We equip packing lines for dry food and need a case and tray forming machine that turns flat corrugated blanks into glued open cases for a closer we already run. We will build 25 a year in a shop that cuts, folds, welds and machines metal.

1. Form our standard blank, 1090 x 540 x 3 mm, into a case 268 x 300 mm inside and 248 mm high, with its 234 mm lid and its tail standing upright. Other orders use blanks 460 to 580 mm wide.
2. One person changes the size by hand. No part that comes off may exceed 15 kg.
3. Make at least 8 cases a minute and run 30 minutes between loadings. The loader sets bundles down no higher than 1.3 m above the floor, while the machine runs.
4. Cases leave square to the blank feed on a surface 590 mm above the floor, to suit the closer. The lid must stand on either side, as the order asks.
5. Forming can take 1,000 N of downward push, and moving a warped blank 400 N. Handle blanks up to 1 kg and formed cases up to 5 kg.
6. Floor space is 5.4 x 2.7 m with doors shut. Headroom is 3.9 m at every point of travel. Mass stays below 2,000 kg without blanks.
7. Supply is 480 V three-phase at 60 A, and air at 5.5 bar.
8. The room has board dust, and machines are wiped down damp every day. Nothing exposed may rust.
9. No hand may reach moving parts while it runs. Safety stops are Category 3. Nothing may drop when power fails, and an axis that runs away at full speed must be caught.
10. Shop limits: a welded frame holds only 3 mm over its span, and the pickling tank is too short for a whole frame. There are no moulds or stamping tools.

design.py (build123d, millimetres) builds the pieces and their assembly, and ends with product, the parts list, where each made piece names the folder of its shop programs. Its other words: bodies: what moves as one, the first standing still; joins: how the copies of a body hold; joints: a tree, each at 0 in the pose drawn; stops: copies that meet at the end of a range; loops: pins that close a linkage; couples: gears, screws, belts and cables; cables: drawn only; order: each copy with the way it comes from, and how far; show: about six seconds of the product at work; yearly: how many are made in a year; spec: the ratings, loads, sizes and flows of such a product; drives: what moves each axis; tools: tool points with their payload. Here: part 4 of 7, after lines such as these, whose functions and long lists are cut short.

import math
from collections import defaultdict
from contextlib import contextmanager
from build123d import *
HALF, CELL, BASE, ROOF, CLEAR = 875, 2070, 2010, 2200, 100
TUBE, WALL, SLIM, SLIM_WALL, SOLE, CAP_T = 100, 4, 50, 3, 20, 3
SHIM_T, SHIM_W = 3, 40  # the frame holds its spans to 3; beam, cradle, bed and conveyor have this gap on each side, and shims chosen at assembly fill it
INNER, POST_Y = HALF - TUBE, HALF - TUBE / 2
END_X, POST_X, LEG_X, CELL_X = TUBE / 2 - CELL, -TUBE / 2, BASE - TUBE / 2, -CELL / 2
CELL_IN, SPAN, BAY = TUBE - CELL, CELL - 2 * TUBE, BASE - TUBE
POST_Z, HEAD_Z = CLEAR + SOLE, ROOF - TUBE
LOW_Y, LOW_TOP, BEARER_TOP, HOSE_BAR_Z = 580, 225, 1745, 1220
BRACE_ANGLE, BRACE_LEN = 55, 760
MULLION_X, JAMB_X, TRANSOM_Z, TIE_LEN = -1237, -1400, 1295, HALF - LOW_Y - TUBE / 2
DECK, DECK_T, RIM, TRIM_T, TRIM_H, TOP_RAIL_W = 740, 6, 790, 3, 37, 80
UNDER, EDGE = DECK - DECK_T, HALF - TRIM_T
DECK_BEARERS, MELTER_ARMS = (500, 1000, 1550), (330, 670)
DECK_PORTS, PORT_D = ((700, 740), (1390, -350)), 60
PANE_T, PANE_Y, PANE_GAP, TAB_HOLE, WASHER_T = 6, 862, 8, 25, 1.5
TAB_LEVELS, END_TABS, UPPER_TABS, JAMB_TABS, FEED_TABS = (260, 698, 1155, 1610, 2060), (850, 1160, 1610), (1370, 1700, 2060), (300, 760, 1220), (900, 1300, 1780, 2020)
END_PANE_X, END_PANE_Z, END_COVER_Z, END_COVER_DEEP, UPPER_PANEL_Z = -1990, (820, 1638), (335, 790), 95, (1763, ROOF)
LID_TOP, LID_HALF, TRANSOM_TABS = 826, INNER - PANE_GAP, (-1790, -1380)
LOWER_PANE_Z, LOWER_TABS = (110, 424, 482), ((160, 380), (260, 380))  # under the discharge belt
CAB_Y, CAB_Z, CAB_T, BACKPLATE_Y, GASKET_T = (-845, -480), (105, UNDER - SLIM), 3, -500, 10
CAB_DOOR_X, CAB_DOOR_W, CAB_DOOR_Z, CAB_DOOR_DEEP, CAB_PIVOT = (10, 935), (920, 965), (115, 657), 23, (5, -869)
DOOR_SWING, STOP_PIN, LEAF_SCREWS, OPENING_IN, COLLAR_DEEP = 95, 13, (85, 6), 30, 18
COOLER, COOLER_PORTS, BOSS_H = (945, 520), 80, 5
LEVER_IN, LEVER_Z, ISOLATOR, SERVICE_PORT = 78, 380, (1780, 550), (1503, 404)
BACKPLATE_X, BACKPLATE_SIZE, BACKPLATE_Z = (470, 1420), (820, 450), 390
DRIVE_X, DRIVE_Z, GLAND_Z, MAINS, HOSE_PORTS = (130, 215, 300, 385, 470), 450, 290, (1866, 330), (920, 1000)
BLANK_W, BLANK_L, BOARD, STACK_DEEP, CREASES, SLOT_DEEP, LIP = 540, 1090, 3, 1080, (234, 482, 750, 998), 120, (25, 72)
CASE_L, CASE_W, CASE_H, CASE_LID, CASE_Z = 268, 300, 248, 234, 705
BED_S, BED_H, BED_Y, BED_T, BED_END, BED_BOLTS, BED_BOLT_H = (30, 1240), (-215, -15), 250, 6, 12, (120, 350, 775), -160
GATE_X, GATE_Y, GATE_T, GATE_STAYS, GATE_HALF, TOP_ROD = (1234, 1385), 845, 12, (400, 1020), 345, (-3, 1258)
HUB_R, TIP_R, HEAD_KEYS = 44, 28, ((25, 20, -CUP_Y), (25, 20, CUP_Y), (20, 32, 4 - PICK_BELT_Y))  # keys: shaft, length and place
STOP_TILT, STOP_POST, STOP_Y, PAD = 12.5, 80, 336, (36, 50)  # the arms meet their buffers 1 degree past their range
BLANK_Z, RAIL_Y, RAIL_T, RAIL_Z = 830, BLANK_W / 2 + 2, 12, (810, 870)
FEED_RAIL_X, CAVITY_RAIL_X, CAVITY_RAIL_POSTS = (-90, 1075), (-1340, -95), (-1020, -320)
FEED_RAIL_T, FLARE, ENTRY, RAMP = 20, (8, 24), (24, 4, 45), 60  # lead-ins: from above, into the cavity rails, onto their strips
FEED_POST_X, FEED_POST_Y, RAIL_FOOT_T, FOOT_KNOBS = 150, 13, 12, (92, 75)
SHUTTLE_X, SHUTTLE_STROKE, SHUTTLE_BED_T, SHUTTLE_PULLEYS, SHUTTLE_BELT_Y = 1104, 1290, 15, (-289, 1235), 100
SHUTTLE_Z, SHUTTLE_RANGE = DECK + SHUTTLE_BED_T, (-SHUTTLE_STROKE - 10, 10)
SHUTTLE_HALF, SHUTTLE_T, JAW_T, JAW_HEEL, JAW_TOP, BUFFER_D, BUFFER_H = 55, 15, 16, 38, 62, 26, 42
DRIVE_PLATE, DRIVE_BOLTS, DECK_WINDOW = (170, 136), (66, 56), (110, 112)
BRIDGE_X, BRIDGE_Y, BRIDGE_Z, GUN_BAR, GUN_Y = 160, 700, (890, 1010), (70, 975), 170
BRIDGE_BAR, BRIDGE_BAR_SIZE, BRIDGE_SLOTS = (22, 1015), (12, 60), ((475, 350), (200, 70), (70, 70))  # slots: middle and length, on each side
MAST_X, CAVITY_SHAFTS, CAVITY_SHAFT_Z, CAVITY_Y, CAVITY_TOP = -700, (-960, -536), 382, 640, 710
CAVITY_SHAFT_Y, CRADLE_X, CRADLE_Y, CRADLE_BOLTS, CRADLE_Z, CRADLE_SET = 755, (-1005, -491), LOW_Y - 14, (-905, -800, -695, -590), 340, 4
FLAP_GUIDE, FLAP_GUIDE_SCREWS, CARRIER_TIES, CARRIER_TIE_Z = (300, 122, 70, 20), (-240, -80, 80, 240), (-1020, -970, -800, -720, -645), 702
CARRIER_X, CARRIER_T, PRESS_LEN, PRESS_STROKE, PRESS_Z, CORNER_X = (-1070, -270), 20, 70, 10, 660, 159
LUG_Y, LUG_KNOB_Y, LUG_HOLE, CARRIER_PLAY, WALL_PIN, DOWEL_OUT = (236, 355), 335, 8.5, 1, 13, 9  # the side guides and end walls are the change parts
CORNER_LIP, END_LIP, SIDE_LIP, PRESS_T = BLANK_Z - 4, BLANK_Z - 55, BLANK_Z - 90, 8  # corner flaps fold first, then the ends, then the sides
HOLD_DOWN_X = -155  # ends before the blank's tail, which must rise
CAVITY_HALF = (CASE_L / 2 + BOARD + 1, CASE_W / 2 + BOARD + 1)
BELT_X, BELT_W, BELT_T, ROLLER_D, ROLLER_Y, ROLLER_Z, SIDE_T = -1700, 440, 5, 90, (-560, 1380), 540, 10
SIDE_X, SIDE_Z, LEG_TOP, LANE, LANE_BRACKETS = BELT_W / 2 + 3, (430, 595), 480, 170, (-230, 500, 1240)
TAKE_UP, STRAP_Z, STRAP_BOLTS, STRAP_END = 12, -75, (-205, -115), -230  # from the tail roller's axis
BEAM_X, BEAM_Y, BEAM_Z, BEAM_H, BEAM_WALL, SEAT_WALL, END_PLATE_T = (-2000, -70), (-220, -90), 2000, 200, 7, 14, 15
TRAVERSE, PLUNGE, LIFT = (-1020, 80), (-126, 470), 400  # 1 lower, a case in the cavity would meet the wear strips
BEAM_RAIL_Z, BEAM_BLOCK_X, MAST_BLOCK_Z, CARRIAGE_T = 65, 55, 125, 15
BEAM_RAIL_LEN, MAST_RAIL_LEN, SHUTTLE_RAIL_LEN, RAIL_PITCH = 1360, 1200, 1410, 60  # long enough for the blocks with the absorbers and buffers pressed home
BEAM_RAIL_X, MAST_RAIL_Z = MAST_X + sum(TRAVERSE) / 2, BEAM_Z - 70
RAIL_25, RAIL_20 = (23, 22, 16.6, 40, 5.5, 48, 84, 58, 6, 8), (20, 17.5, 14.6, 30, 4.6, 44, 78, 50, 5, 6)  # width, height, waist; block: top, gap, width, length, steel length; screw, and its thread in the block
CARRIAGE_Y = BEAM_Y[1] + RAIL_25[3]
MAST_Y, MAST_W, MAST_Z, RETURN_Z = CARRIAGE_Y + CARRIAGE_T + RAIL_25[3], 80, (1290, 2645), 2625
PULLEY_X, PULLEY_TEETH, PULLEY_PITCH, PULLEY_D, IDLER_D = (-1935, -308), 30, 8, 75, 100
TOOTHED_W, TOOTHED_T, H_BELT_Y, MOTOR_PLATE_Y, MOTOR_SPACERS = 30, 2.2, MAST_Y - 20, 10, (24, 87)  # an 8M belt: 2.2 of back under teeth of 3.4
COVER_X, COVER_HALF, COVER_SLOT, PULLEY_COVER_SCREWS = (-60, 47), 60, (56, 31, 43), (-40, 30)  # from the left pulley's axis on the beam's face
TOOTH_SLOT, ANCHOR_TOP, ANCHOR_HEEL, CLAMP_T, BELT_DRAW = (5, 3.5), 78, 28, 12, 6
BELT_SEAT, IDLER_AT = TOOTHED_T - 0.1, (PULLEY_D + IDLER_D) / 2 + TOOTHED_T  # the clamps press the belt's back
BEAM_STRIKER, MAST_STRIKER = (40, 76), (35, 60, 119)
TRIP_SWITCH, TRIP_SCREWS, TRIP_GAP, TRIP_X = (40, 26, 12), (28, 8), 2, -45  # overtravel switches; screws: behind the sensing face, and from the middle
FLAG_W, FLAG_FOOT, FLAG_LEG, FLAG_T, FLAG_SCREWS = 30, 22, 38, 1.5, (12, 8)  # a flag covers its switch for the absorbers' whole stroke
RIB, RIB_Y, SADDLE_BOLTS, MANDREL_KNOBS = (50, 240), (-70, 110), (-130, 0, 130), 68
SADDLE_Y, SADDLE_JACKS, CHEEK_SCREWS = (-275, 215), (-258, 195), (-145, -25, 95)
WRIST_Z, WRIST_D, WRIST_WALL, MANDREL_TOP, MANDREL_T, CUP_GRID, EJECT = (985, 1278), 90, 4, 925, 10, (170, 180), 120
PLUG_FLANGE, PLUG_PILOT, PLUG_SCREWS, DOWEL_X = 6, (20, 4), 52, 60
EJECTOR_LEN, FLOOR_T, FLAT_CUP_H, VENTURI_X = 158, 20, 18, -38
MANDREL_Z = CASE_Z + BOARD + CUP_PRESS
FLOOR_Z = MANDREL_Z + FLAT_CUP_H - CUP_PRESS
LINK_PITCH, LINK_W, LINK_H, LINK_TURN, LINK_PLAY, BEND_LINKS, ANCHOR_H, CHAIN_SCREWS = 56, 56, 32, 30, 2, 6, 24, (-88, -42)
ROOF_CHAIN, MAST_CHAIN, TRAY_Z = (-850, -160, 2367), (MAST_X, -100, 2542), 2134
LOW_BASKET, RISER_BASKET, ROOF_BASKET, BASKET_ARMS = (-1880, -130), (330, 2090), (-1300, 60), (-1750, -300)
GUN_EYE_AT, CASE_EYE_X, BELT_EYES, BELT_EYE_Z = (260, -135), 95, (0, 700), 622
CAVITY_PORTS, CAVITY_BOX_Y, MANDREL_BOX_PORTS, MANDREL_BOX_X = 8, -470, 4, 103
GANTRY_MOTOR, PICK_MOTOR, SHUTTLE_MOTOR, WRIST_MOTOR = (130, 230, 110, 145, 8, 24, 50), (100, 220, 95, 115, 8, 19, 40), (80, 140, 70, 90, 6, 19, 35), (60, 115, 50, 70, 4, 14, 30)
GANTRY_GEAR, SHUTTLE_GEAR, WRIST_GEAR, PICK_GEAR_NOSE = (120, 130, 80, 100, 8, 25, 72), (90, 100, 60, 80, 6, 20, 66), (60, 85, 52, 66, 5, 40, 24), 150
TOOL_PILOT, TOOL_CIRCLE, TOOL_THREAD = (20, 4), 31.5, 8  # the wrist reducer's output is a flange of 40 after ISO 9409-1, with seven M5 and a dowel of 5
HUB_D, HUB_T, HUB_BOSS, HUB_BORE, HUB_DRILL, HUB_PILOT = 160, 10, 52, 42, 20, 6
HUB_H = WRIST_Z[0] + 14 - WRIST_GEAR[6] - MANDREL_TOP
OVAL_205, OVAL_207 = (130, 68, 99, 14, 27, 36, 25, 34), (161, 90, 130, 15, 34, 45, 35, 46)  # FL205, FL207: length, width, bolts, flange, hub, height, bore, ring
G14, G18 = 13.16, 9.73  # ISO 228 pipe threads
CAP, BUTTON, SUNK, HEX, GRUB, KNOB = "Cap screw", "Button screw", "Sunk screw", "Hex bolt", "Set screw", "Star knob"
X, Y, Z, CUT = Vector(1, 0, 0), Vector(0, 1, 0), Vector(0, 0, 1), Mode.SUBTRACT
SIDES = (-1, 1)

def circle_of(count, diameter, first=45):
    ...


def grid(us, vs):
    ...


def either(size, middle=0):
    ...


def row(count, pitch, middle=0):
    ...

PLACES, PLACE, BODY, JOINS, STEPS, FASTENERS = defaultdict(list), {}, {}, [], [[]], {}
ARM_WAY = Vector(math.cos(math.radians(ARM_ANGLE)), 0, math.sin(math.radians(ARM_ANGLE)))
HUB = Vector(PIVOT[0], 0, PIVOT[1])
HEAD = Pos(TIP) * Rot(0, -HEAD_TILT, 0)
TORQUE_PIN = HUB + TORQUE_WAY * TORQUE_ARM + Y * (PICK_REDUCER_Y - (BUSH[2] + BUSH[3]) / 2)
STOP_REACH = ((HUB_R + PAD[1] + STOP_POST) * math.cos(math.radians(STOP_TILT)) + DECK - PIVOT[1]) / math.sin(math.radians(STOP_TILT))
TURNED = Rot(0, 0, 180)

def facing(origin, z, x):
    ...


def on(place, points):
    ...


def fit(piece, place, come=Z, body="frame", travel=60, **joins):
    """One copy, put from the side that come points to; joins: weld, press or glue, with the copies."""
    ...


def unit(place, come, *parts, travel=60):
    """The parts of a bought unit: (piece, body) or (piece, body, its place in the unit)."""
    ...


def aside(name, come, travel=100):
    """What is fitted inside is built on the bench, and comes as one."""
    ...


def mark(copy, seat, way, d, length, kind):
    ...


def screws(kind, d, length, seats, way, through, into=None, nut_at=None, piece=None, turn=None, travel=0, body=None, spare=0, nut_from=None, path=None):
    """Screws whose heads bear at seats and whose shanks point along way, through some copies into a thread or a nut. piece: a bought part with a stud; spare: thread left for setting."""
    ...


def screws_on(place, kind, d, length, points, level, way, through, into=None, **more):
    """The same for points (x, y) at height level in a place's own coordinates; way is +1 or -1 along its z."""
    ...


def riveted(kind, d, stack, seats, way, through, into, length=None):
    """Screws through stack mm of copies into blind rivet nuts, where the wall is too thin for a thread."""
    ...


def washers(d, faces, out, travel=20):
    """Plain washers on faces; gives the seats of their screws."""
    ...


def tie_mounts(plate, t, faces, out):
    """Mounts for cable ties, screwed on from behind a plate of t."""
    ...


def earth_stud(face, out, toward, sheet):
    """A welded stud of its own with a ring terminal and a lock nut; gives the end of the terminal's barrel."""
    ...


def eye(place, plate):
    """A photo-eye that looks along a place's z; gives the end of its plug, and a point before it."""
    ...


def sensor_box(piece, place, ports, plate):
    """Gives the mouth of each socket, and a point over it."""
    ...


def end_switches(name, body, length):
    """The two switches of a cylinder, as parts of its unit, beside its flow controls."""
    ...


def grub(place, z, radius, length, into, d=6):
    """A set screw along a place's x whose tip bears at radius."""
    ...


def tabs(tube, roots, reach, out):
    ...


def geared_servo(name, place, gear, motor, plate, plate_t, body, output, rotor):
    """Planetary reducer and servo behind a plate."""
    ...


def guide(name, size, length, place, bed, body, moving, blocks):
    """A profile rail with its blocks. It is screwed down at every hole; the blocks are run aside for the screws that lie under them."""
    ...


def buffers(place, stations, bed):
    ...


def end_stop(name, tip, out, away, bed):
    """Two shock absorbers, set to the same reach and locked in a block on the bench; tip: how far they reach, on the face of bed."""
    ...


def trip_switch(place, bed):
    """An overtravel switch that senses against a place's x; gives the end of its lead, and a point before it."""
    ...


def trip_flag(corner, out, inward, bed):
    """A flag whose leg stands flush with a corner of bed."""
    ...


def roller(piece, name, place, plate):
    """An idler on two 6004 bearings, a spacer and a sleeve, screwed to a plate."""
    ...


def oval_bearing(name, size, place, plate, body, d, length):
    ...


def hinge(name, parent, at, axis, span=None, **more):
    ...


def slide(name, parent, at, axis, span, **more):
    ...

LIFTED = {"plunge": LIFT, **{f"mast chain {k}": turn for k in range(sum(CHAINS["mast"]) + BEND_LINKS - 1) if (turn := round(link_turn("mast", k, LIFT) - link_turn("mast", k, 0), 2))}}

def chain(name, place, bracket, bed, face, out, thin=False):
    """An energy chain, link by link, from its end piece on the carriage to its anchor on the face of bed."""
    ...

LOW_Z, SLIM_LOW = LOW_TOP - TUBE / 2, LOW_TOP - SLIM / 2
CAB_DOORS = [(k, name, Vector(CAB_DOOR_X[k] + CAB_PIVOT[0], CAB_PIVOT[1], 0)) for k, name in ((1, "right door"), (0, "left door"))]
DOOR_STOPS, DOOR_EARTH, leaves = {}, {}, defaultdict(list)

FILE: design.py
with aside("frame", Z):
    end_low = fit("Cross member", Pos(END_X, 0, LOW_Z) * TURNED)
    low_rails = [fit("Low rail", Pos(CELL_X, s * LOW_Y, LOW_Z), weld=[end_low]) for s in SIDES]
    mid_low = fit("Cross member", Pos(POST_X, 0, LOW_Z), X, weld=low_rails)
    end_posts = [fit(name, Pos(END_X, s * POST_Y, POST_Z), Y * s, weld=[end_low]) for s, name in zip(SIDES, ("End post", "Tunnel post"))]
    posts = [fit(name, Pos(POST_X, s * POST_Y, POST_Z), Y * s, weld=[mid_low]) for s, name in zip(SIDES, ("Hinge post", "Panel post"))]
    sill = fit("Sill", Pos(POST_X, 0, UNDER - TUBE / 2), X, weld=posts)
    fit("Hose bar", Pos(POST_X, 0, HOSE_BAR_Z), X, weld=posts)
    bearers = [fit("Gantry bearer", Pos(x, 0, BEARER_TOP - TUBE / 2), weld=pair) for x, pair in ((END_X, end_posts), (POST_X, posts))]
    headers, mullions = [], []
    for k, s in enumerate(SIDES):
        headers += [fit(("Near header", "Far header")[k], Pos(CELL_X, s * POST_Y, ROOF - TUBE / 2), weld=[end_posts[k], posts[k]])]
        for x, turn, post in ((CELL_IN, Rot(), end_posts[k]), (-TUBE, TURNED, posts[k])):
            foot = Pos(x, s * POST_Y, HEAD_Z - BRACE_LEN * math.sin(math.radians(BRACE_ANGLE)))
            fit("Knee brace", foot * turn * Rot(0, -BRACE_ANGLE, 0) * Rot(90, 0, 0), Y * s, weld=[post, headers[k]])
        outward = Pos(0, s * (LOW_Y + TUBE / 2), SLIM_LOW) * (TURNED if s < 0 else Rot())
        tie = fit("Tie", Pos(MULLION_X, 0, 0) * outward, Y * s, weld=[low_rails[k]])
        mullions += [fit("Mullion", Pos(MULLION_X, s * (HALF - SLIM / 2), LOW_TOP) * (Rot() if s < 0 else TURNED), Y * s, weld=[tie, headers[k]])]
    tie = fit("Tie", Pos(JAMB_X, 0, 0) * outward, Y, weld=[low_rails[1]])
    transom = fit("Transom", Pos(CELL_IN, HALF - SLIM / 2, TRANSOM_Z), Y, weld=[end_posts[1], mullions[1]])
    jamb = fit("Jamb", Pos(JAMB_X, HALF - SLIM / 2, LOW_TOP), Y, weld=[tie, transom])
    basket_arms = [fit("Basket arm", Pos(x, -LOW_Y - TUBE / 2, SLIM_LOW) * TURNED, -Y, weld=[low_rails[0]]) for x in BASKET_ARMS]
    top_rails = [fit("Top rail", Pos(BAY / 2, s * (EDGE - TOP_RAIL_W / 2), UNDER - SLIM / 2) * (Rot() if s < 0 else TURNED), X, weld=[posts[k]]) for k, s in enumerate(SIDES)]
    bottom_rail = fit("Bottom rail", Pos(BAY / 2, EDGE - SLIM / 2, POST_Z + TUBE / 2), X, weld=[posts[1]])
    legs = [fit("Leg", Pos(LEG_X, s * POST_Y, POST_Z), X, weld=[top_rails[k]] + [bottom_rail] * k) for k, s in enumerate(SIDES)]
    end_members = [fit("Cross member", Pos(LEG_X, 0, z), X, weld=legs) for z in (LOW_Z, UNDER - TUBE / 2)]
    deck_bearers = [fit("Deck bearer", Pos(x, 0, UNDER - SLIM / 2), weld=top_rails) for x in DECK_BEARERS]
    melter_arms = [fit("Melter arm", Pos(x, EDGE, POST_Z + SLIM / 2), Y, weld=[bottom_rail]) for x in MELTER_ARMS]
    deck = fit("Deck", Pos(0, 0, DECK), weld=top_rails + deck_bearers + [sill, end_members[1]])
    rims = [fit(name, Pos(0, s * (EDGE - SLIM / 2), RIM - SLIM / 2), weld=[deck, posts[k]]) for k, (s, name) in enumerate(zip(SIDES, ("Near rim", "Far rim")))]
    end_rim = fit("End rim", Pos(BASE - SLIM / 2, 0, RIM - SLIM / 2), weld=[deck] + rims)
    for post in end_posts + posts:
        fit("Post cap", Pos(PLACE[post].position.X, PLACE[post].position.Y, ROOF - CAP_T), weld=[post])
    soles = [fit("Sole plate", PLACE[post], -Z, weld=[post]) for post in end_posts + posts + legs]
    gate_feet = [fit("Gate foot", Pos(0, s * (GATE_Y + 5), 0), weld=[rims[k]]) for k, s in enumerate(SIDES)]
    cheeks = [fit("Bed cheek", Pos(0, s * (BED_Y + SHIM_T + 4), 0), weld=[deck]) for s in SIDES]
    cradle_feet = [fit("Cradle foot", Pos(0, s * (CRADLE_Y - SHIM_T - 12), 0), weld=[low_rails[k]]) for k, s in enumerate(SIDES)]
    deck_lug = fit("Deck lug", facing((SHUTTLE_PULLEYS[1] - DRIVE_PLATE[0] / 2 - 22, SHUTTLE_BELT_Y, DECK), Y, Z), weld=[deck])
    torque_lug = fit("Torque lug", Pos(TORQUE_PIN.X, TORQUE_PIN.Y, DECK), weld=[deck])
    stop_posts = [fit("Pick stop post", Pos(HUB) * Rot(0, STOP_TILT, 0) * Pos(-STOP_REACH, s * STOP_Y, -HUB_R - PAD[1]), weld=[deck]) for s in SIDES]
    belt_legs = {(a, s): fit("Belt leg", Pos(BELT_X + a * (SIDE_X - SHIM_T - 20), s * LOW_Y, LOW_TOP) * (Rot() if a > 0 else TURNED), weld=[low_rails[k]]) for a in SIDES for k, s in enumerate(SIDES)}
    (m0, m1), jamb_side = either(SLIM / 2, MULLION_X), JAMB_X + SLIM / 2
    near_tabs = tabs(end_posts[0], [(CELL_IN, -PANE_Y, z) for z in TAB_LEVELS], X, -Y) + tabs(mullions[0], [(m0, -PANE_Y, z) for z in TAB_LEVELS], -X, -Y)
    far_tabs = tabs(mullions[1], [(m1, PANE_Y, z) for z in TAB_LEVELS], X, Y) + tabs(posts[1], [(-TUBE, PANE_Y, z) for z in TAB_LEVELS], -X, Y)
    upper_tabs = tabs(end_posts[1], [(CELL_IN, PANE_Y, z) for z in UPPER_TABS], X, Y) + tabs(mullions[1], [(m0, PANE_Y, z) for z in UPPER_TABS], -X, Y)
    upper_tabs += tabs(transom, [(x, PANE_Y, TRANSOM_Z + SLIM / 2) for x in TRANSOM_TABS], Z, Y)
    lower_tabs = tabs(end_posts[1], [(CELL_IN, PANE_Y, z) for z in LOWER_TABS[0]], X, Y) + tabs(jamb, [(jamb_side - SLIM, PANE_Y, z) for z in LOWER_TABS[1]], -X, Y)
    jamb_tabs = tabs(jamb, [(jamb_side, PANE_Y, z) for z in JAMB_TABS], X, Y)
    end_tabs = [tab for k, s in enumerate(SIDES) for tab in tabs(end_posts[k], [(END_PANE_X, s * INNER, z) for z in END_TABS], Y * -s, -X)]
    end_tabs += tabs(bearers[0], [(END_PANE_X, 0, BEARER_TOP - TUBE)], -Z, -X)
    feed_tabs = tabs(posts[1], [(0, GATE_Y, z) for z in FEED_TABS], X, Y)
    saddles = []
    for k, (x, s) in enumerate(((END_X, -1), (POST_X, 1))):
        saddle = fit("Saddle plate", Pos(x, 0, BEARER_TOP))
        for a in SIDES:
            cheek = fit("Saddle cheek", Pos(x + a * (TUBE / 2 + 6), 0, BEARER_TOP), X * a)
            screws(CAP, 6, 30, [(x + a * (TUBE / 2 + 6), y, BEARER_TOP + END_PLATE_T) for y in CHEEK_SCREWS], -Z, [saddle], cheek)
            riveted(HEX, 10, 12, [(x + a * (TUBE / 2 + 12), y, BEARER_TOP - 52) for y in SADDLE_BOLTS], X * -a, [], bearers[k])
        screws(HEX, 10, 80, [(x, y, BEARER_TOP + 80) for y in SADDLE_JACKS], -Z, [], saddle)  # threaded to the head; they level the beam
        saddles += [fit("Beam end plate", Pos(BEAM_X[k] + s * END_PLATE_T / 2, 0, 0), weld=[saddle])]
        corner = Pos(BEAM_X[k] + s * END_PLATE_T, sum(RIB_Y) / 2, BEARER_TOP + END_PLATE_T) * (Rot() if s > 0 else TURNED)
        ribs = [fit("Beam rib", corner * Pos(0, y - sum(RIB_Y) / 2, 0), weld=[saddle, saddles[k]]) for y in RIB_Y]
        fit("Rib cover", corner * Pos(RIB[0], 0, 6) * Rot(0, -math.degrees(math.atan2(RIB[0] - 5, RIB[1] - 6)), 0), X * s, weld=ribs)
    with aside("cabinet", -Y, 450):
        shell = fit("Cabinet shell", Pos())
        cabinet_sides = [fit("Cabinet gland side", Pos(), -X, weld=[shell]), fit("Cabinet side", Pos(BAY - CAB_T, 0, 0), X, weld=[shell])]
        plate_points = [[(x + u, BACKPLATE_Z + v) for u, v in grid(either(390), (-205, 60))] for x in BACKPLATE_X]
        spacers = [[fit("Backplate spacer", Pos(x, BACKPLATE_Y + 3, z), -Y) for x, z in points] for points in plate_points]
        for (x, z), spacer in zip(sum(plate_points, []), sum(spacers, [])):
            screws(BUTTON, 6, 8, [(x, CAB_Y[1], z)], -Y, [shell], spacer)
        MAINS_EARTH = earth_stud((1750, -600, CAB_Z[0] + 2), Z, -X, shell)
        with aside("cabinet face", -Y):
            front = fit("Cabinet front", Pos(0, CAB_Y[0], 0), -Y)
            FRONT_EARTH = [earth_stud((x + 11, CAB_Y[0], 200), Y, Z, front) for x in CAB_DOOR_X]
        JOINS += [[front, sheet, "weld"] for sheet in [shell] + cabinet_sides]
        for k, name, pivot in CAB_DOORS:
            corner, inset = Pos(CAB_DOOR_X[k], CAB_Y[0] - CAB_T, 0), OPENING_IN - CAB_T / 2
            bars = [fit(("Left", "Right")[k] + " collar bar", corner * Pos(0, 0, z - s * inset), -Y, weld=[front]) for s, z in zip(SIDES, CAB_DOOR_Z)]
            for x in (inset, CAB_DOOR_W[k] - inset):
                fit("Collar post", corner * Pos(x, 0, 0), -Y, weld=[front] + bars)
            for s, z in zip(SIDES, CAB_DOOR_Z):
                with aside(name + (" lower hinge", " upper hinge")[s > 0], -Y):
                    bracket, leaf = unit(Pos(pivot + Z * (z + s * 8)), Z * s, ("Pivot bracket", "frame"), ("Pivot leaf", name, Pos(0, 0, -s * 5.5)))
                    DOOR_STOPS[name] = (fit("Stop pin", facing(pivot + X * STOP_PIN + Z * (z + s * 10.5), Z * -s, X), Z * s, press=[bracket]), leaf)
                JOINS += [[bracket, front, "weld"]]
                leaves[name] += [leaf]
    JOINS += [[cabinet_sides[0], posts[0], "weld"], [cabinet_sides[1], legs[0], "weld"]] + [[shell, bearer, "weld"] for bearer in deck_bearers]
    for sole in soles:
        screws(None, 20, 60, [PLACE[sole].position - Z * SOLE], Z, [], sole, piece="Levelling foot", turn=X)

for x, y in DECK_PORTS:
    fit("Deck grommet", Pos(x, y, UNDER), snap=[deck])
for post in stop_posts:
    screws_on(PLACE[post], None, 8, 16, [(0, 0)], 0, -1, [], post, piece="Axis buffer")

# The cabinet's inside
place = facing((0, -705, GLAND_Z), -X, Z)
screws_on(place, BUTTON, 6, 25, grid(either(46), either(56)), 12, -1, [fit("Cable entry", place, -X), cabinet_sides[0]], nut_at=12 + CAB_T)
place, reach_in = facing((COOLER[0], CAB_Y[1], GLAND_Z), Y, X), [Y * -100, X * -150, Y * -400]
screws_on(place, BUTTON, 6, 25, grid(either(46), either(56)), 12, -1, [fit("Cable entry", place, Y), shell], nut_at=14, nut_from=reach_in)
place = facing((MAINS[0], CAB_Y[1], MAINS[1]), Y, X)
screws_on(place, BUTTON, 6, 16, grid([0], either(34)), 6, -1, [fit("Mains gland", place, Y), shell], nut_at=8, nut_from=reach_in)
place = facing((COOLER[0], CAB_Y[1], COOLER[1]), Y, X)
screws_on(place, BUTTON, 6, 12, grid(either(55), either(100)), -2, 1, [shell], fit("Heat exchanger", place, Y), travel=450)
MODULES = (
    [("Servo drive", x, DRIVE_Z, 250) for x in DRIVE_X] + [("Inverter", 555, 500, 150), ("Controller", 725, 500, 140), ("Terminal rail", 470, 235, 45)],
    [("Safety relay", 1150, 520, 110), ("Power supply", 1270, 520, 124), ("Contactor", 1390, 530, 90), ("Contactor", 1460, 530, 90), ("Breaker", 1600, 530, 90), ("Isolator", *ISOLATOR, 90), ("Terminal rail", 1420, 235, 45)])
for k, name in enumerate(("Drive backplate", "Supply backplate")):
    with aside(name.lower(), -Y, 450):
        plate = fit(name, Pos(BACKPLATE_X[k], BACKPLATE_Y, BACKPLATE_Z))
        for piece, x, z, height in MODULES[k]:
            place = facing((x, BACKPLATE_Y, z), -Y, X)
            riveted(BUTTON, 5, 2, on(place, [(0, v, 2) for v in either(height / 2 + 10)]), Y, [fit(piece, place, -Y)], plate)
    for (x, z), spacer in zip(plate_points[k], spacers[k]):
        screws(BUTTON, 6, 10, [(x, BACKPLATE_Y, z)], Y, [plate], spacer)

# Discharge belt
AXLE = facing((BELT_X, ROLLER_Y[0], ROLLER_Z), -Z, Y)
with aside("discharge", -Y, 2400):
    slider = fit("Slider bed", Pos(BELT_X, 0, ROLLER_Z + ROLLER_D / 2))
    drums = []
    for name, axle, y in zip(("belt", "tail roller"), ("Drive axle", "Tail axle"), ROLLER_Y):
        place = Pos(BELT_X, y, ROLLER_Z)
        with aside(name + " drum", Z):
            drums += [fit("Roller tube", place, body=name)]
            discs = [fit("Roller disc", place * Pos(s * (BELT_W / 2 - 3), 0, 0), X * s, name, weld=drums[-1:]) for s in SIDES]
            fit(axle, AXLE if name == "belt" else place, X, name, 640, weld=discs)
        hinge(name, "frame", place.position, -X)  # the top strand runs toward the tunnel
    fit("Discharge belt", Pos(BELT_X, ROLLER_Y[0], ROLLER_Z), X, travel=620)
    belt_sides = []
    for s in SIDES:
        face = BELT_X + s * (SIDE_X + SIDE_T)
        tail = Vector(face, ROLLER_Y[1], ROLLER_Z)
        with aside(("left", "right")[s > 0] + " belt side", X * s, 130):
            belt_sides += [fit("Belt side", Pos(face - s * SIDE_T / 2, 0, 0))]
            corner = Pos(BELT_X + s * SIDE_X, 0, SIDE_Z[1]) * (Rot() if s > 0 else TURNED)
            brackets = [fit("Lane bracket", Pos(0, y, 0) * corner, weld=belt_sides[-1:]) for y in LANE_BRACKETS]
            fit("Lane guide", Pos(BELT_X + s * (LANE + 4), 0, SIDE_Z[1] + 75), weld=brackets)
            eye_tabs = [fit("Eye tab", Pos(face - 8, y, 0), weld=belt_sides[-1:]) for y in BELT_EYES if s > 0]
            lug = fit("Jack lug", Pos(tail + Vector(0, STRAP_END - 28, STRAP_Z)) * (Rot() if s > 0 else TURNED), X * s, weld=belt_sides[-1:])
        riveted(BUTTON, 6, SIDE_T, [(face, y, ROLLER_Z + 20) for y in row(4, 520, sum(ROLLER_Y) / 2)], X * -s, belt_sides[-1:], slider)
        with aside(("left", "right")[s > 0] + " take-up", X * s, 130):
            tail_plate = fit("Tail plate", Pos(tail - X * (s * SIDE_T / 2)))
            fit("Take-up strap", Pos(tail + X * (s * SIDE_T / 2)), X * s, weld=[tail_plate])
        screws(HEX, 8, 20, [tail + Vector(s * SIDE_T, y, STRAP_Z) for y in STRAP_BOLTS], X * -s, [], belt_sides[-1])
        screws(HEX, 8, 50, [tail + Vector(s * 8, STRAP_END - 50, STRAP_Z)], Y, [], lug, turn=Z)  # threaded to the head; sets tension and tracking
        for name, y, plate in zip(("belt", "tail roller"), ROLLER_Y, (belt_sides[-1], tail_plate)):
            place = facing((face, y, ROLLER_Z), X * s, Y)
            if s > 0 and name == "belt":
                fit("Axle key", AXLE, Y, name, 20)
                belt_motor = unit(place, X, ("Belt gearmotor", "frame"), ("Belt gearmotor sleeve", name), travel=130)
                screws_on(place, HEX, 8, 20, [(-52, -30), (-52, 30), (52, -30)], 10, -1, belt_motor[:1], belt_sides[-1])
                grub(place * Rot(0, 0, 180), 97, 12.5, 8, belt_motor[1], 8)
            else:
                oval_bearing("Belt", OVAL_205, place, plate, name, 10, 25)
    BELT_EYE_PLUGS = [eye(facing(PLACE[tab].position + Z * BELT_EYE_Z, -X, -Z), tab) for tab in eye_tabs]
for (a, s), leg in belt_legs.items():
    shim = fit("Leg shim", Pos(BELT_X + a * (SIDE_X - SHIM_T / 2), s * LOW_Y, 0), -Z)
    riveted(HEX, 8, SIDE_T + SHIM_T, [(BELT_X + a * (SIDE_X + SIDE_T), s * LOW_Y, z) for z in (443, 466)], X * -a, [belt_sides[a > 0], shim], leg)

# Cavity
WALL_BAR_Z, CLAMP_Y = CAVITY_TOP - 25, CAVITY_Y - 10
with aside("cradle", Z):
    shaft_plates = [fit("Shaft plate", Pos(0, s * CRADLE_Y, 0)) for s in SIDES]
    cavity_shafts = [fit("Cavity shaft", Pos(x, 0, CAVITY_SHAFT_Z) * Rot(0, 90 - 90 * a, 0), -Y, travel=1500, weld=shaft_plates) for a, x in zip(SIDES, CAVITY_SHAFTS)]
for s, foot in zip(SIDES, cradle_feet):
    shims = [fit("Bolt shim", Pos(x, s * (CRADLE_Y - 6 - SHIM_T / 2), CRADLE_Z)) for x in CRADLE_BOLTS]
    for x, shim in zip(CRADLE_BOLTS, shims):
        screws(HEX, 8, 30, washers(8, [(x, s * (CRADLE_Y + 6), CRADLE_Z)], Y * s), Y * -s, [shim], foot)
cavity_plates, clamps = [], {}
with aside("cavity frame", Z, 400):
    carriers = [fit("Carrier bar", Pos(x, 0, CAVITY_TOP), X * a) for a, x in zip(SIDES, CARRIER_X)]
    for s in SIDES:
        cavity_plates += [fit("Cavity plate", Pos(0, s * (CAVITY_Y + 5), 0), Y * s)]
        for x, bar in zip(CARRIER_X, carriers):
            screws(HEX, 8, 25, [(x, s * (CAVITY_Y + 10), z) for z in row(3, 34, CAVITY_TOP - 50)], Y * -s, cavity_plates[-1:], bar)
        for a, x in zip(SIDES, CAVITY_SHAFTS):
            clamps[a, s] = fit("Shaft clamp", Pos(x, s * CLAMP_Y, CAVITY_SHAFT_Z) * (Rot() if a > 0 else TURNED), -Z)
            screws(HEX, 8, 25, [(u, s * (CAVITY_Y + 10), CAVITY_SHAFT_Z + 55) for u in either(17, x)], Y * -s, cavity_plates[-1:], clamps[a, s])
for (a, s), copy in clamps.items():  # the near bolts enter cross holes, which put the frame on the centre line; the far ones bear on the shafts
    seat = Vector(CAVITY_SHAFTS[a > 0] + a * (36 + 4 * s), s * CLAMP_Y, CAVITY_SHAFT_Z)
    screws(HEX, 8, 20, [seat], X * -a, [], copy)
    if s < 0:
        mark(cavity_shafts[a > 0], seat, X * -a, 8.2, 20, "plain")
place = Pos(-751, -CAVITY_Y - 10, 500)
screws(BUTTON, 5, 35, on(place, [(0, -26, v) for v in either(43)]), Y, [fit("Manifold", place, -Y)], cavity_plates[0])
CAVITY_BOX = facing((CARRIER_X[0] - CARRIER_T / 2, CAVITY_BOX_Y, CAVITY_TOP - 50), -X, -Y)
CAVITY_SOCKETS = sensor_box("Cavity sensor box", CAVITY_BOX, CAVITY_PORTS, carriers[0])
BLANK_EYE = eye(facing((CARRIER_X[0], 0, CAVITY_TOP), Z, Y), carriers[0])

# Shuttle
SHUTTLE_DRIVE = Pos(SHUTTLE_PULLEYS[1], SHUTTLE_BELT_Y, DECK)
screws(HEX, 8, 50, on(SHUTTLE_DRIVE, [(-DRIVE_PLATE[0] / 2 - 50, 0, 8)]), X, [], deck_lug, turn=Y)  # threaded to the head; pushes the drive until the belt carries 600 N
with aside("shuttle drive", Z, 300):
    plate = fit("Shuttle drive plate", SHUTTLE_DRIVE)
    shuttle_servo = geared_servo("Shuttle", SHUTTLE_DRIVE, SHUTTLE_GEAR, SHUTTLE_MOTOR, plate, SHUTTLE_BED_T, "frame", "shuttle pulley", "shuttle rotor")
    wheel = SHUTTLE_DRIVE * Pos(0, 0, SHUTTLE_BED_T + 20)
    shuttle_pulley = fit("Shuttle pulley", wheel, body="shuttle pulley", travel=80)
    grub(wheel, 24.5, SHUTTLE_GEAR[5] / 2 + 2.5, 8, shuttle_pulley)
screws(CAP, 8, 25, washers(8, on(SHUTTLE_DRIVE, [(u, v, SHUTTLE_BED_T) for u, v in grid(either(DRIVE_BOLTS[0]), either(DRIVE_BOLTS[1]))]), Z), -Z, [], deck)
strand, top_z = SHUTTLE_BELT_Y - PULLEY_D / 2 - TOOTHED_T, SHUTTLE_Z + RAIL_20[3]
with aside("shuttle unit", Z, 300):
    shuttle_bed = fit("Shuttle bed", Pos(0, 0, DECK))
    middle = SHUTTLE_X + sum(SHUTTLE_RANGE) / 2
    place = facing((middle, 0, SHUTTLE_Z), Z, X)
    shuttle_block = guide("Shuttle", RAIL_20, SHUTTLE_RAIL_LEN, place, shuttle_bed, "frame", "shuttle", [SHUTTLE_X - middle])[0]
    shuttle_stops = buffers(place, either((SHUTTLE_RANGE[1] - SHUTTLE_RANGE[0] + BUFFER_D) / 2 + SHUTTLE_HALF), shuttle_bed)
    tail_pulley = roller("Return pulley", "tail pulley", Pos(SHUTTLE_PULLEYS[0], SHUTTLE_BELT_Y, SHUTTLE_Z), shuttle_bed)
    with aside("shuttle carriage", Z):
        shuttle_plate = fit("Shuttle plate", Pos(SHUTTLE_X, 0, top_z), body="shuttle")
        jaw = fit("Belt jaw", Pos(SHUTTLE_X, strand, SHUTTLE_Z), Y, "shuttle")
        screws(SUNK, 5, 30, [(x, strand, top_z + SHUTTLE_T / 2) for x in either(8, SHUTTLE_X)], -Y, [jaw], shuttle_plate)
    screws_on(PLACE[shuttle_plate], SUNK, 5, 20, grid(either(18), either(16)), SHUTTLE_T, -1, [shuttle_plate], shuttle_block)  # they enter 5 of the block's 6
screws(CAP, 6, 25, [(x, y, SHUTTLE_Z) for x, y in grid((100, 600, 1185), [-32]) + grid((100, 600, 1060), [SHUTTLE_BELT_Y + 54])], -Z, [shuttle_bed], deck)
fit("Shuttle belt", Pos(SHUTTLE_PULLEYS[0], SHUTTLE_BELT_Y, SHUTTLE_Z + 20), "threaded")  # an endless belt, laid over the slackened pulleys
jaw_cap = fit("Belt jaw cap", PLACE[jaw], body="shuttle")
screws(CAP, 6, 30, [(x, strand + JAW_T, SHUTTLE_Z + JAW_HEEL + 8) for x in either(23, SHUTTLE_X)], -Y, [jaw_cap], jaw)
pusher = fit("Pusher", Pos(SHUTTLE_X - 40, 0, top_z + SHUTTLE_T), body="shuttle")
place = Pos(SHUTTLE_X - 32.5, 0, top_z + SHUTTLE_T + 42)
screws_on(place, CAP, 6, 55, grid([0], either(30)), 2, -1, [fit("Pusher strap", place, body="shuttle"), pusher], shuttle_plate)
slide("shuttle", "frame", (SHUTTLE_X, 0, SHUTTLE_Z + 15), X, SHUTTLE_RANGE)
hinge("shuttle pulley", "frame", wheel.position, Z)
hinge("shuttle rotor", "frame", wheel.position - Z * 130, Z)

# Blank rails
BLANK_STOP_X = MAST_X - CASE_L / 2 - CREASES[1] + LIP[1]  # the stops meet the shoulders behind the blank's narrow leading end
for k, s in enumerate(SIDES):
    inside, outward = s * (RAIL_Y - 10), Rot() if s > 0 else TURNED
    with aside(("near", "far")[k] + " feed rail", Z):
        place, stations = Pos(sum(FEED_RAIL_X) / 2, s * RAIL_Y, 0) * outward, grid(either(FEED_POST_X), [FEED_POST_Y])
        foot = fit("Rail foot", place * Pos(0, 0, DECK))
        feed_posts = [fit("Feed post", place * Pos(u, v, DECK + RAIL_FOOT_T)) for u, v in stations]
        rail = fit("Feed rail", place)
        for station, post in zip(stations, feed_posts):
            screws_on(place, SUNK, 6, 25, [station], DECK, 1, [foot], post)
            screws_on(place, CAP, 6, 70, [station], RAIL_Z[1], -1, [rail], post)
        strip = fit("Feed wear strip", Pos(0, inside, BLANK_Z), Y * -s)
        screws(BUTTON, 5, 35, [(x, s * (RAIL_Y + FEED_RAIL_T), BLANK_Z - 7.5) for x in row(4, 370, sum(FEED_RAIL_X) / 2)], Y * -s, [rail], strip)
    screws_on(place, KNOB, 8, 20, grid(either(FOOT_KNOBS[0]), [FOOT_KNOBS[1]]), DECK + RAIL_FOOT_T, -1, [], deck)
GUN_EYE = eye(facing((*GUN_EYE_AT, DECK), Z, -X), deck)

# Change parts of the cavity: two side guides of 12 kg and two end walls of 6 kg. With the mandrel parked over the belt, eight star knobs free them, and their tubes and leads unplug
presses, PRESS_SWITCHES, side_carriers = {}, {}, {}

def cavity_guide(s):
    """A side guide with its press, ploughs and blank rail. It is drawn off the dowels, lifted over the carrier bars and taken out upwards."""
    name, y, inside, outward = ("near", "far")[s > 0], s * (RAIL_Y + RAIL_T / 2), s * (RAIL_Y - 10), Rot() if s > 0 else TURNED
    with aside(name + " cavity guide", [Y * (s * (DOWEL_OUT + 3)), Z * 150, X * -60, Z * 1500]):
        place = facing((MAST_X, s * RAIL_Y, PRESS_Z), Y * -s, X * -s)
        barrel, piston, *switches = unit(place, Z, ("Press cylinder", "frame"), ("Press piston", name + " press"), *end_switches("Press", "frame", PRESS_LEN))
        presses[s], PRESS_SWITCHES[s] = [barrel, piston], switches
        slide(name + " press", "frame", place.position - Y * (s * 50), Y * -s, (0, PRESS_STROKE))  # squeezes the two glued plies, 6 thick, to 5
        plate = fit("Press plate", Pos(MAST_X, s * (CAVITY_HALF[1] + PRESS_STROKE), 0) * outward, Y * -s, name + " press")
        screws_on(place, CAP, 6, 16, grid(either(66), [0]), RAIL_Y - CAVITY_HALF[1] - PRESS_STROKE - PRESS_T - 10, 1, [piston], plate)
        with aside(name + " carrier", Y * s):
            carrier = side_carriers[s] = fit("Side carrier", Pos(MAST_X, y, 0))
            tie_mounts(carrier, RAIL_T, [(x, s * (RAIL_Y + RAIL_T), CARRIER_TIE_Z) for x in CARRIER_TIES], Y * s)
            if s > 0:
                CASE_EYE.append(eye(facing((MAST_X + CASE_EYE_X, RAIL_Y, PRESS_Z), -Y, -X), carrier))
        screws_on(place, CAP, 6, 25, grid(either(22), either(14)), -RAIL_T, 1, [carrier], barrel)
        for x in either(CORNER_X, MAST_X):
            plough = fit("Corner plough", Pos(x, s * RAIL_Y, 0) * outward, Y * -s)
            screws(BUTTON, 6, 12, [(u, s * (RAIL_Y - 3), 725) for u in either(10, x)], Y * s, [plough], carrier)
        for a, x in zip(SIDES, CARRIER_X):
            lug = fit("Guide lug", Pos(x, 0, CAVITY_TOP) * outward, X * a)
            screws(CAP, 6, 35, [(x + a * CARRIER_T / 2, y, z) for z in either(7, (CAVITY_TOP + DECK) / 2)], X * -a, [lug], carrier)
            mark(lug, Vector(x, s * LUG_KNOB_Y, DECK), -Z, LUG_HOLE, DECK - CAVITY_TOP, "plain")
        for x in CAVITY_RAIL_POSTS:
            fit("Rail spacer", Pos(x, y, DECK))
        with aside(name + " cavity rail", Z):
            rail = fit("Cavity rail", Pos(0, y, 0))
            for piece, x, z, stations, level in (("Cavity wear strip", 0, 0, row(4, 370, sum(CAVITY_RAIL_X) / 2), -7.5), ("Hold-down strip", HOLD_DOWN_X, 12, either(25, HOLD_DOWN_X), 19.5), ("Blank stop", BLANK_STOP_X, 0, [BLANK_STOP_X - 12], 19.5)):
                screws(BUTTON, 5, 30, [(u, s * (RAIL_Y + RAIL_T), BLANK_Z + level) for u in stations], Y * -s, [rail], fit(piece, Pos(x, inside, BLANK_Z + z), Y * -s))
            place = Pos(MAST_X, s * RAIL_Y, RAIL_Z[1]) * outward
            screws_on(place, SUNK, 6, 30, grid(FLAP_GUIDE_SCREWS, [RAIL_T / 2]), 15, -1, [fit("Flap guide", place)], rail)
        screws(CAP, 6, 140, [(x, y, RAIL_Z[1]) for x in CAVITY_RAIL_POSTS], -Z, [rail], carrier)
    for x, bar in zip(CARRIER_X, carriers):
        screws(KNOB, 8, 45, [(x, s * LUG_KNOB_Y, DECK)], -Z, [], bar)


CASE_EYE, wall_bars = [], []
cavity_guide(1)
for a in SIDES:
    place = Pos(MAST_X + a * CAVITY_HALF[0], 0, 0) * (Rot() if a > 0 else TURNED)
    with aside(("left", "right")[a > 0] + " end wall", [Y * -130, Z * 1500]):
        wall_bars += [fit("End wall bar", place * Pos(3, 0, WALL_BAR_Z))]
        fit("End plough", place, X * -a, weld=wall_bars[-1:])
        for s in SIDES:
            seat = Vector(MAST_X + a * (CAVITY_HALF[0] + 13), s * RAIL_Y, WALL_BAR_Z + WALL_PIN)
            fit("Wall dowel", facing(seat + Y * (s * (DOWEL_OUT - 20)), Y * s, X), Y * s, press=wall_bars[-1:])
            mark(wall_bars[-1], seat, Y * -s, 7.98, 20 - DOWEL_OUT, "ream")
            if s > 0:
                mark(side_carriers[s], seat, Y, 8.2, RAIL_T, "plain")
    screws(KNOB, 8, 25, [seat + Vector(0, RAIL_T, -2 * WALL_PIN)], -Y, [side_carriers[1]], wall_bars[-1], path=[Y * 60, Z * 1500])
cavity_guide(-1)
for a, wall_bar in zip(SIDES, wall_bars):
    screws(KNOB, 8, 25, [(MAST_X + a * (CAVITY_HALF[0] + 13), -RAIL_Y - RAIL_T, WALL_BAR_Z - WALL_PIN)], Y, [side_carriers[-1]], wall_bar, path=[Y * -60, Z * 1500])

# Gantry
BEAM_FACE = Vector(MAST_X, BEAM_Y[1], BEAM_Z)
with aside("beam", Z, 400):
    beam = fit("Beam", Pos(0, BEAM_Y[1], BEAM_Z))
    for s, end in zip(SIDES, TRAVERSE):
        trip_flag(BEAM_FACE + Vector(TRIP_X + end + s * (FLAG_W / 2 + TRIP_GAP), 0, BEAM_H / 2), Y, -Z, beam)
    beam_blocks = []
    for z in either(BEAM_RAIL_Z, BEAM_Z):
        place = facing((BEAM_RAIL_X, BEAM_Y[1], z), Y, X)
        beam_blocks += guide("Beam", RAIL_25, BEAM_RAIL_LEN, place, beam, "frame", "traverse", either(BEAM_BLOCK_X, MAST_X - BEAM_RAIL_X))
    beam_stops = [end_stop(("left", "right")[s > 0] + " stop", BEAM_FACE + X * (end + s * BEAM_STRIKER[0] / 2), Y, X * s, beam) for s, end in zip(SIDES, TRAVERSE)]
    place = Pos(PULLEY_X[0], BEAM_Y[1], BEAM_Z)
    screws(BUTTON, 5, 12, on(place, [(PULLEY_COVER_SCREWS[0], 2, v) for v in either(PULLEY_COVER_SCREWS[1])]), -Y, [fit("Pulley cover", place, Y)], beam, travel=120)
    tray = fit("Chain tray", Pos(0, ROOF_CHAIN[1], BEAM_Z + BEAM_H / 2))
    screws(BUTTON, 5, 12, [(x, y, BEAM_Z + BEAM_H / 2 + 2) for x, y in grid((-1800, -1200), either(48, ROOF_CHAIN[1]))], -Z, [tray], beam)
for k, s in enumerate(SIDES):
    shim = fit("Beam shim", Pos(BEAM_X[k] - s * SHIM_T / 2, 0, BEAM_Z), travel=220)
    screws(HEX, 10, 40, [(BEAM_X[k] + s * END_PLATE_T, y, z) for y, z in grid((BEAM_Y[0] + 13, BEAM_Y[1] - 13), either(87, BEAM_Z))], X * -s, [saddles[k], shim], beam)
gantry_servos, gantry_pulleys = [], []
for name, x in zip(("left", "right"), PULLEY_X):
    place, posts_at = facing((x, MOTOR_PLATE_Y + 15, BEAM_Z), -Y, X), grid(either(MOTOR_SPACERS[0], x), either(MOTOR_SPACERS[1], BEAM_Z))
    for u, v in posts_at:
        fit("Motor spacer", Pos(u, 0, v), Y, travel=520)
    with aside(name + " drive", Y):
        plate = fit("Motor plate", Pos(x, MOTOR_PLATE_Y, BEAM_Z))
        gantry_servos += [geared_servo("Gantry", place, GANTRY_GEAR, GANTRY_MOTOR, plate, 15, "frame", name + " pulley", name + " rotor")]
        wheel = facing((x, H_BELT_Y, BEAM_Z), -Y, X)
        gantry_pulleys += [fit("Gantry pulley", wheel, -Y, name + " pulley", 80)]
        grub(wheel, 24.5, GANTRY_GEAR[5] / 2 + 3, 8, gantry_pulleys[-1])
    screws(CAP, 8, 130, washers(8, [(u, MOTOR_PLATE_Y + 15, v) for u, v in posts_at], Y, 420), -Y, [], beam, travel=520)
    hinge(name + " pulley", "frame", wheel.position, Y)
    hinge(name + " rotor", "frame", wheel.position + Y * 180, Y)
screws(CAP, 8, 200, [(BEAM_X[1] + END_PLATE_T, MOTOR_PLATE_Y + 7.5, BEAM_Z + 58)], -X, saddles[1:], plate, spare=BELT_DRAW)  # draws the right drive until the belt carries 1100 N, more than a pulley's peak pull
CARRIAGE_BACK = CARRIAGE_Y + CARRIAGE_T
with aside("carriage", Y, 160):
    carriage = fit("Carriage", Pos(MAST_X, CARRIAGE_Y, BEAM_Z), Y, "traverse")
    beam_striker = fit("Beam striker", PLACE[carriage], -Y, "traverse")
    screws(SUNK, 12, 40, [(MAST_X, CARRIAGE_BACK, z) for z in either(22, BEAM_Z)], -Y, [carriage], beam_striker)
    x = MAST_X - MAST_W / 2 - 3 - MAST_STRIKER[0] / 2
    mast_striker = fit("Mast striker", Pos(x, CARRIAGE_BACK, BEAM_Z), Y, "traverse")
    screws(SUNK, 12, 40, [(x, CARRIAGE_Y, z) for z in either(18, BEAM_Z)], Y, [carriage], mast_striker)
    TRAVERSE_TRIP = trip_switch(facing((MAST_X + TRIP_X, CARRIAGE_Y, BEAM_Z + BEAM_H / 2 + TRIP_GAP), -Y, Z), carriage)
    PLUNGE_TRIP = trip_switch(facing((MAST_X - MAST_W / 2 - TRIP_GAP, CARRIAGE_BACK + MAST_STRIKER[2], BEAM_Z), Y, -X), mast_striker)
for copy in beam_blocks:
    screws_on(PLACE[copy], SUNK, 6, 22, grid(either(17.5), either(17.5)), RAIL_25[3] + CARRIAGE_T, -1, [carriage], copy)
chain_arm = fit("Chain arm", Pos(MAST_X, CARRIAGE_Y, ROOF_CHAIN[2] - LINK_H / 2), -Y, "traverse")
screws(SUNK, 6, 30, [(x, CARRIAGE_BACK, ROOF_CHAIN[2] - LINK_H / 2 - 6) for x in either(22.5, MAST_X)], -Y, [carriage], chain_arm)
chain_block = fit("Chain block", Pos(MAST_X, CARRIAGE_Y, MAST_CHAIN[2] - 100), -Y, "traverse")
screws(SUNK, 6, 30, [(x, CARRIAGE_BACK, MAST_CHAIN[2] - 65) for x in either(22.5, MAST_X)], -Y, [carriage], chain_block)
for k, (x, z) in enumerate(grid(either(IDLER_AT, MAST_X), either(IDLER_AT, BEAM_Z))):
    roller("Idler", f"idler {k + 1}", facing((x, CARRIAGE_BACK, z), Y, X), carriage)
slide("traverse", "frame", BEAM_FACE + Y * 20, X, TRAVERSE, after=LIFTED)

with aside("mast", [Z * 200, Y * 420, Z * 1400]):
    mast = fit("Mast", Pos(MAST_X, MAST_Y, 0), body="plunge")
    place = facing((MAST_X, MAST_Y, MAST_RAIL_Z), -Y, Z)
    mast_blocks = guide("Mast", RAIL_25, MAST_RAIL_LEN, place, mast, "plunge", "traverse", either(MAST_BLOCK_Z, BEAM_Z - MAST_RAIL_Z))
    mast_stops = [end_stop(("upper", "lower")[s > 0] + " stop", (MAST_X - MAST_W / 2, MAST_Y + MAST_W / 2, BEAM_Z - end - s * MAST_STRIKER[1] / 2), -X, Z * -s, mast) for s, end in zip(SIDES, PLUNGE)]
    for s, end in zip(SIDES, PLUNGE):
        trip_flag((MAST_X - MAST_W / 2, MAST_Y + MAST_W, BEAM_Z - end - s * (FLAG_W / 2 + TRIP_GAP)), Y, X, mast)
    roller("Return pulley", "return pulley", facing((MAST_X, MAST_Y, RETURN_Z), -Y, X), mast)
    hood = fit("Mast hood", Pos(MAST_X, MAST_Y, MAST_Z[1]), body="plunge")
    anchor = fit("Belt anchor", Pos(MAST_X, MAST_Y, MAST_Z[0]), -Y, "plunge")
    screws(CAP, 8, 55, [(x, MAST_Y - 38, MAST_Z[0] + 28) for x in either(10, MAST_X)], Y, [anchor], mast)
    for s in SIDES:
        screws(BUTTON, 5, 12, [(MAST_X + s * (MAST_W / 2 + 2), MAST_Y + MAST_W / 2, MAST_Z[1] - z) for z in (22, 48)], X * -s, [hood], mast)
        clamp = fit("Belt clamp", Pos(MAST_X + s * PULLEY_D / 2, MAST_Y - 19, MAST_Z[0]) * (Rot() if s > 0 else TURNED) * Pos(0, 19, 0), X * s, "plunge")
        screws(CAP, 6, 25, [(MAST_X + s * (PULLEY_D / 2 + CLAMP_T), y, MAST_Z[0] + 18) for y in either(9, MAST_Y - 19)], X * -s, [clamp], anchor)
    foot = fit("Mast foot", Pos(MAST_X, 0, WRIST_Z[1]), -Z, "plunge")
    screws(SUNK, 8, 30, [(x, y, WRIST_Z[1]) for x, y in grid(either(28, MAST_X), (MAST_Y + 12, MAST_Y + MAST_W - 12))], Z, [foot], mast)
    with aside("wrist housing", -Z):
        sleeve = fit("Wrist sleeve", Pos(MAST_X, 0, WRIST_Z[0]), body="plunge")
        flange = fit("Wrist plug", Pos(MAST_X, 0, WRIST_Z[1]), body="plunge", weld=[sleeve])
    screws_on(PLACE[flange], CAP, 8, 30, circle_of(4, PLUG_SCREWS, 0), -20, 1, [flange], foot, travel=310)
    with aside("wrist unit", -Z, 240):
        nose = fit("Wrist nose", Pos(MAST_X, 0, WRIST_Z[0]), body="plunge")
        wrist_servo = geared_servo("Wrist", facing((MAST_X, 0, WRIST_Z[0] + 14), -Z, X), WRIST_GEAR, WRIST_MOTOR, nose, 20, "plunge", "wrist", "wrist rotor")
    for u, v in circle_of(8, WRIST_D, 22.5):
        screws(BUTTON, 5, 12, [(MAST_X + u, v, WRIST_Z[0] + 7)], Vector(-u, -v, 0).normalized(), [sleeve], nose)
    place, tool_holes = Pos(MAST_X, 0, MANDREL_TOP), circle_of(8, TOOL_CIRCLE, 0)
    with aside("hub", -Z):
        hub = fit("Mandrel hub", place, body="wrist")
        seat = on(place, [(*tool_holes[0], HUB_H - HUB_T)])[0]
        fit("Hub dowel", Pos(seat), body="wrist", press=[hub])
        mark(hub, seat, Z, 4.98, HUB_T, "ream")
        mark(wrist_servo[1], seat + Z * HUB_T, Z, 5.05, 5, "ream")
    screws_on(place, CAP, 5, 16, tool_holes[1:], HUB_H - HUB_T, 1, [hub], wrist_servo[1], travel=70)  # at 5 kN each the flange stays shut to 220 N m; the gantry's peak asks 75
    with aside("mandrel", -Z, 30):
        top = fit("Mandrel top", Pos(MAST_X, 0, MANDREL_TOP), body="wrist")
        seat = Vector(MAST_X + DOWEL_X, 0, MANDREL_TOP)  # the dowel clocks and drives the mandrel
        fit("Mandrel dowel", Pos(seat - Z * MANDREL_T), body="wrist", press=[top])
        mark(top, seat, -Z, 7.98, MANDREL_T, "ream")
        mark(hub, seat, Z, 8.05, HUB_T, "ream")
        place = facing((MAST_X, 0, MANDREL_TOP - MANDREL_T), -Z, Y)
        ejector = unit(place, -Z, ("Ejector cylinder", "wrist"), ("Ejector piston", "ejector"), *end_switches("Ejector", "wrist", EJECTOR_LEN))
        screws_on(place, SUNK, 6, 25, grid(either(48), either(17)), -MANDREL_T, 1, [top], ejector[0])
        slide("ejector", "wrist", place.position - Z * 50, -Z, (0, EJECT))
        MANDREL_SOCKETS = sensor_box("Mandrel sensor box", facing((MAST_X + MANDREL_BOX_X, 0, MANDREL_TOP), Z, Y), MANDREL_BOX_PORTS, top)
        with aside("platen", -Z):
            floor = fit("Mandrel floor", Pos(MAST_X, 0, FLOOR_Z), body="ejector")
            cup_points = grid(either(CUP_GRID[0] / 2), either(CUP_GRID[1] / 2))
            screws_on(PLACE[floor], None, G14, FLOOR_T, cup_points, 0, 1, [], floor, piece="Mandrel cup")
            screws_on(PLACE[floor], None, G14, FLOOR_T, cup_points, FLOOR_T, -1, [], floor, piece="Push-in fitting")
            place = PLACE[floor] * Pos(VENTURI_X, 0, FLOOR_T)
            screws_on(place, CAP, 4, 12, grid([0], either(42)), 4, -1, [fit("Venturi", place, body="ejector")], floor)
        screws_on(PLACE[floor], CAP, 6, 30, grid(either(14), either(22)), 0, 1, [floor], ejector[1])
        walls = {}
        for piece, way, reach in (("Mandrel end", X, CASE_L / 2 - 1), ("Mandrel side", Y, CASE_W / 2 - 1)):
            for s in SIDES:
                face = Vector(MAST_X, 0, 0) + way * (s * reach)
                wall = walls[piece, s] = fit(piece, Pos(face - way * (s * MANDREL_T / 2) + Z * MANDREL_Z) * (Rot() if s > 0 else TURNED), way * s, "wrist")
                screws(SUNK, 5, 20, [face + Z.cross(way) * u + Z * (MANDREL_TOP - MANDREL_T / 2) for u in either(40)], way * -s, [wall], top)
        for a, s in grid(SIDES, SIDES):
            corner = (MAST_X + a * (CASE_L / 2 - 1 - MANDREL_T / 2), s * (CASE_W / 2 - 1))
            screws(SUNK, 4, 20, [(*corner, MANDREL_Z + z) for z in (25, 110)], Y * -s, [walls["Mandrel side", s]], walls["Mandrel end", a])
    screws_on(PLACE[hub], KNOB, 8, 20, grid([0], either(MANDREL_KNOBS)), HUB_T, -1, [hub], top)
    fit("Case", Pos(MAST_X, 0, CASE_Z), -Z, "ejector", 260)
for copy in mast_blocks:
    screws_on(PLACE[copy], CAP, 6, 22, grid(either(17.5), either(17.5)), RAIL_25[3] + CARRIAGE_T, -1, [carriage], copy)
slide("plunge", "traverse", (MAST_X, MAST_Y - 20, BEAM_Z), Z, PLUNGE)
hinge("wrist", "plunge", (MAST_X, 0, WRIST_Z[0]), Z, (-180, 180), after=LIFTED)
hinge("wrist rotor", "plunge", (MAST_X, 0, WRIST_Z[0] + 100), Z)

chain("roof", facing(ROOF_CHAIN, Z, -X), chain_arm, tray, TRAY_Z, Z, thin=True)
chain("mast", facing(MAST_CHAIN, -Y, Z), chain_block, mast, MAST_Y + MAST_W, Y)

# Glue bridge
with aside("bridge", X):
    bar = fit("Gun bar", Pos(GUN_BAR[0], 0, GUN_BAR[1]))
    for s in SIDES:
        gun = fit("Glue gun", Pos(GUN_BAR[0], s * GUN_Y, GUN_BAR[1]), Y * s, travel=600)
        screws(GRUB, 8, 12, [(GUN_BAR[0] - 24.5, s * GUN_Y, GUN_BAR[1])], X, [], gun)
    with aside("bridge frame", X):
        cover = fit("Bridge cover", Pos())
        bridge_plates = [fit("Bridge plate", Pos(0, s * (BRIDGE_Y + 5), 0), Y * s, weld=[cover]) for s in SIDES]
    for s, plate in zip(SIDES, bridge_plates):
        screws(CAP, 8, 25, [(GUN_BAR[0], s * (BRIDGE_Y + 10), GUN_BAR[1])], Y * -s, [plate], bar)
    bar = fit("Bridge bar", Pos(BRIDGE_BAR[0], 0, BRIDGE_BAR[1]), Z)
    for s, plate in zip(SIDES, bridge_plates):
        screws(CAP, 6, 25, [(BRIDGE_BAR[0], s * (BRIDGE_Y + 10), z) for z in either(14, BRIDGE_BAR[1] - 6)], Y * -s, [plate], bar)
for k, s in enumerate(SIDES):
    levels = (BRIDGE_Z[0] + 25, BRIDGE_Z[1])
    for z in levels:
        fit("Bridge spacer", Pos(POST_X, s * (BRIDGE_Y + 10), z) * (Rot() if s > 0 else TURNED), X)
    riveted(HEX, 8, INNER - BRIDGE_Y, [(POST_X, s * BRIDGE_Y, z) for z in levels], Y * s, [bridge_plates[k]], posts[k])

# Picker
HEAD_UP, ARM_UP = Plane(HEAD).z_dir, Y.cross(ARM_WAY)
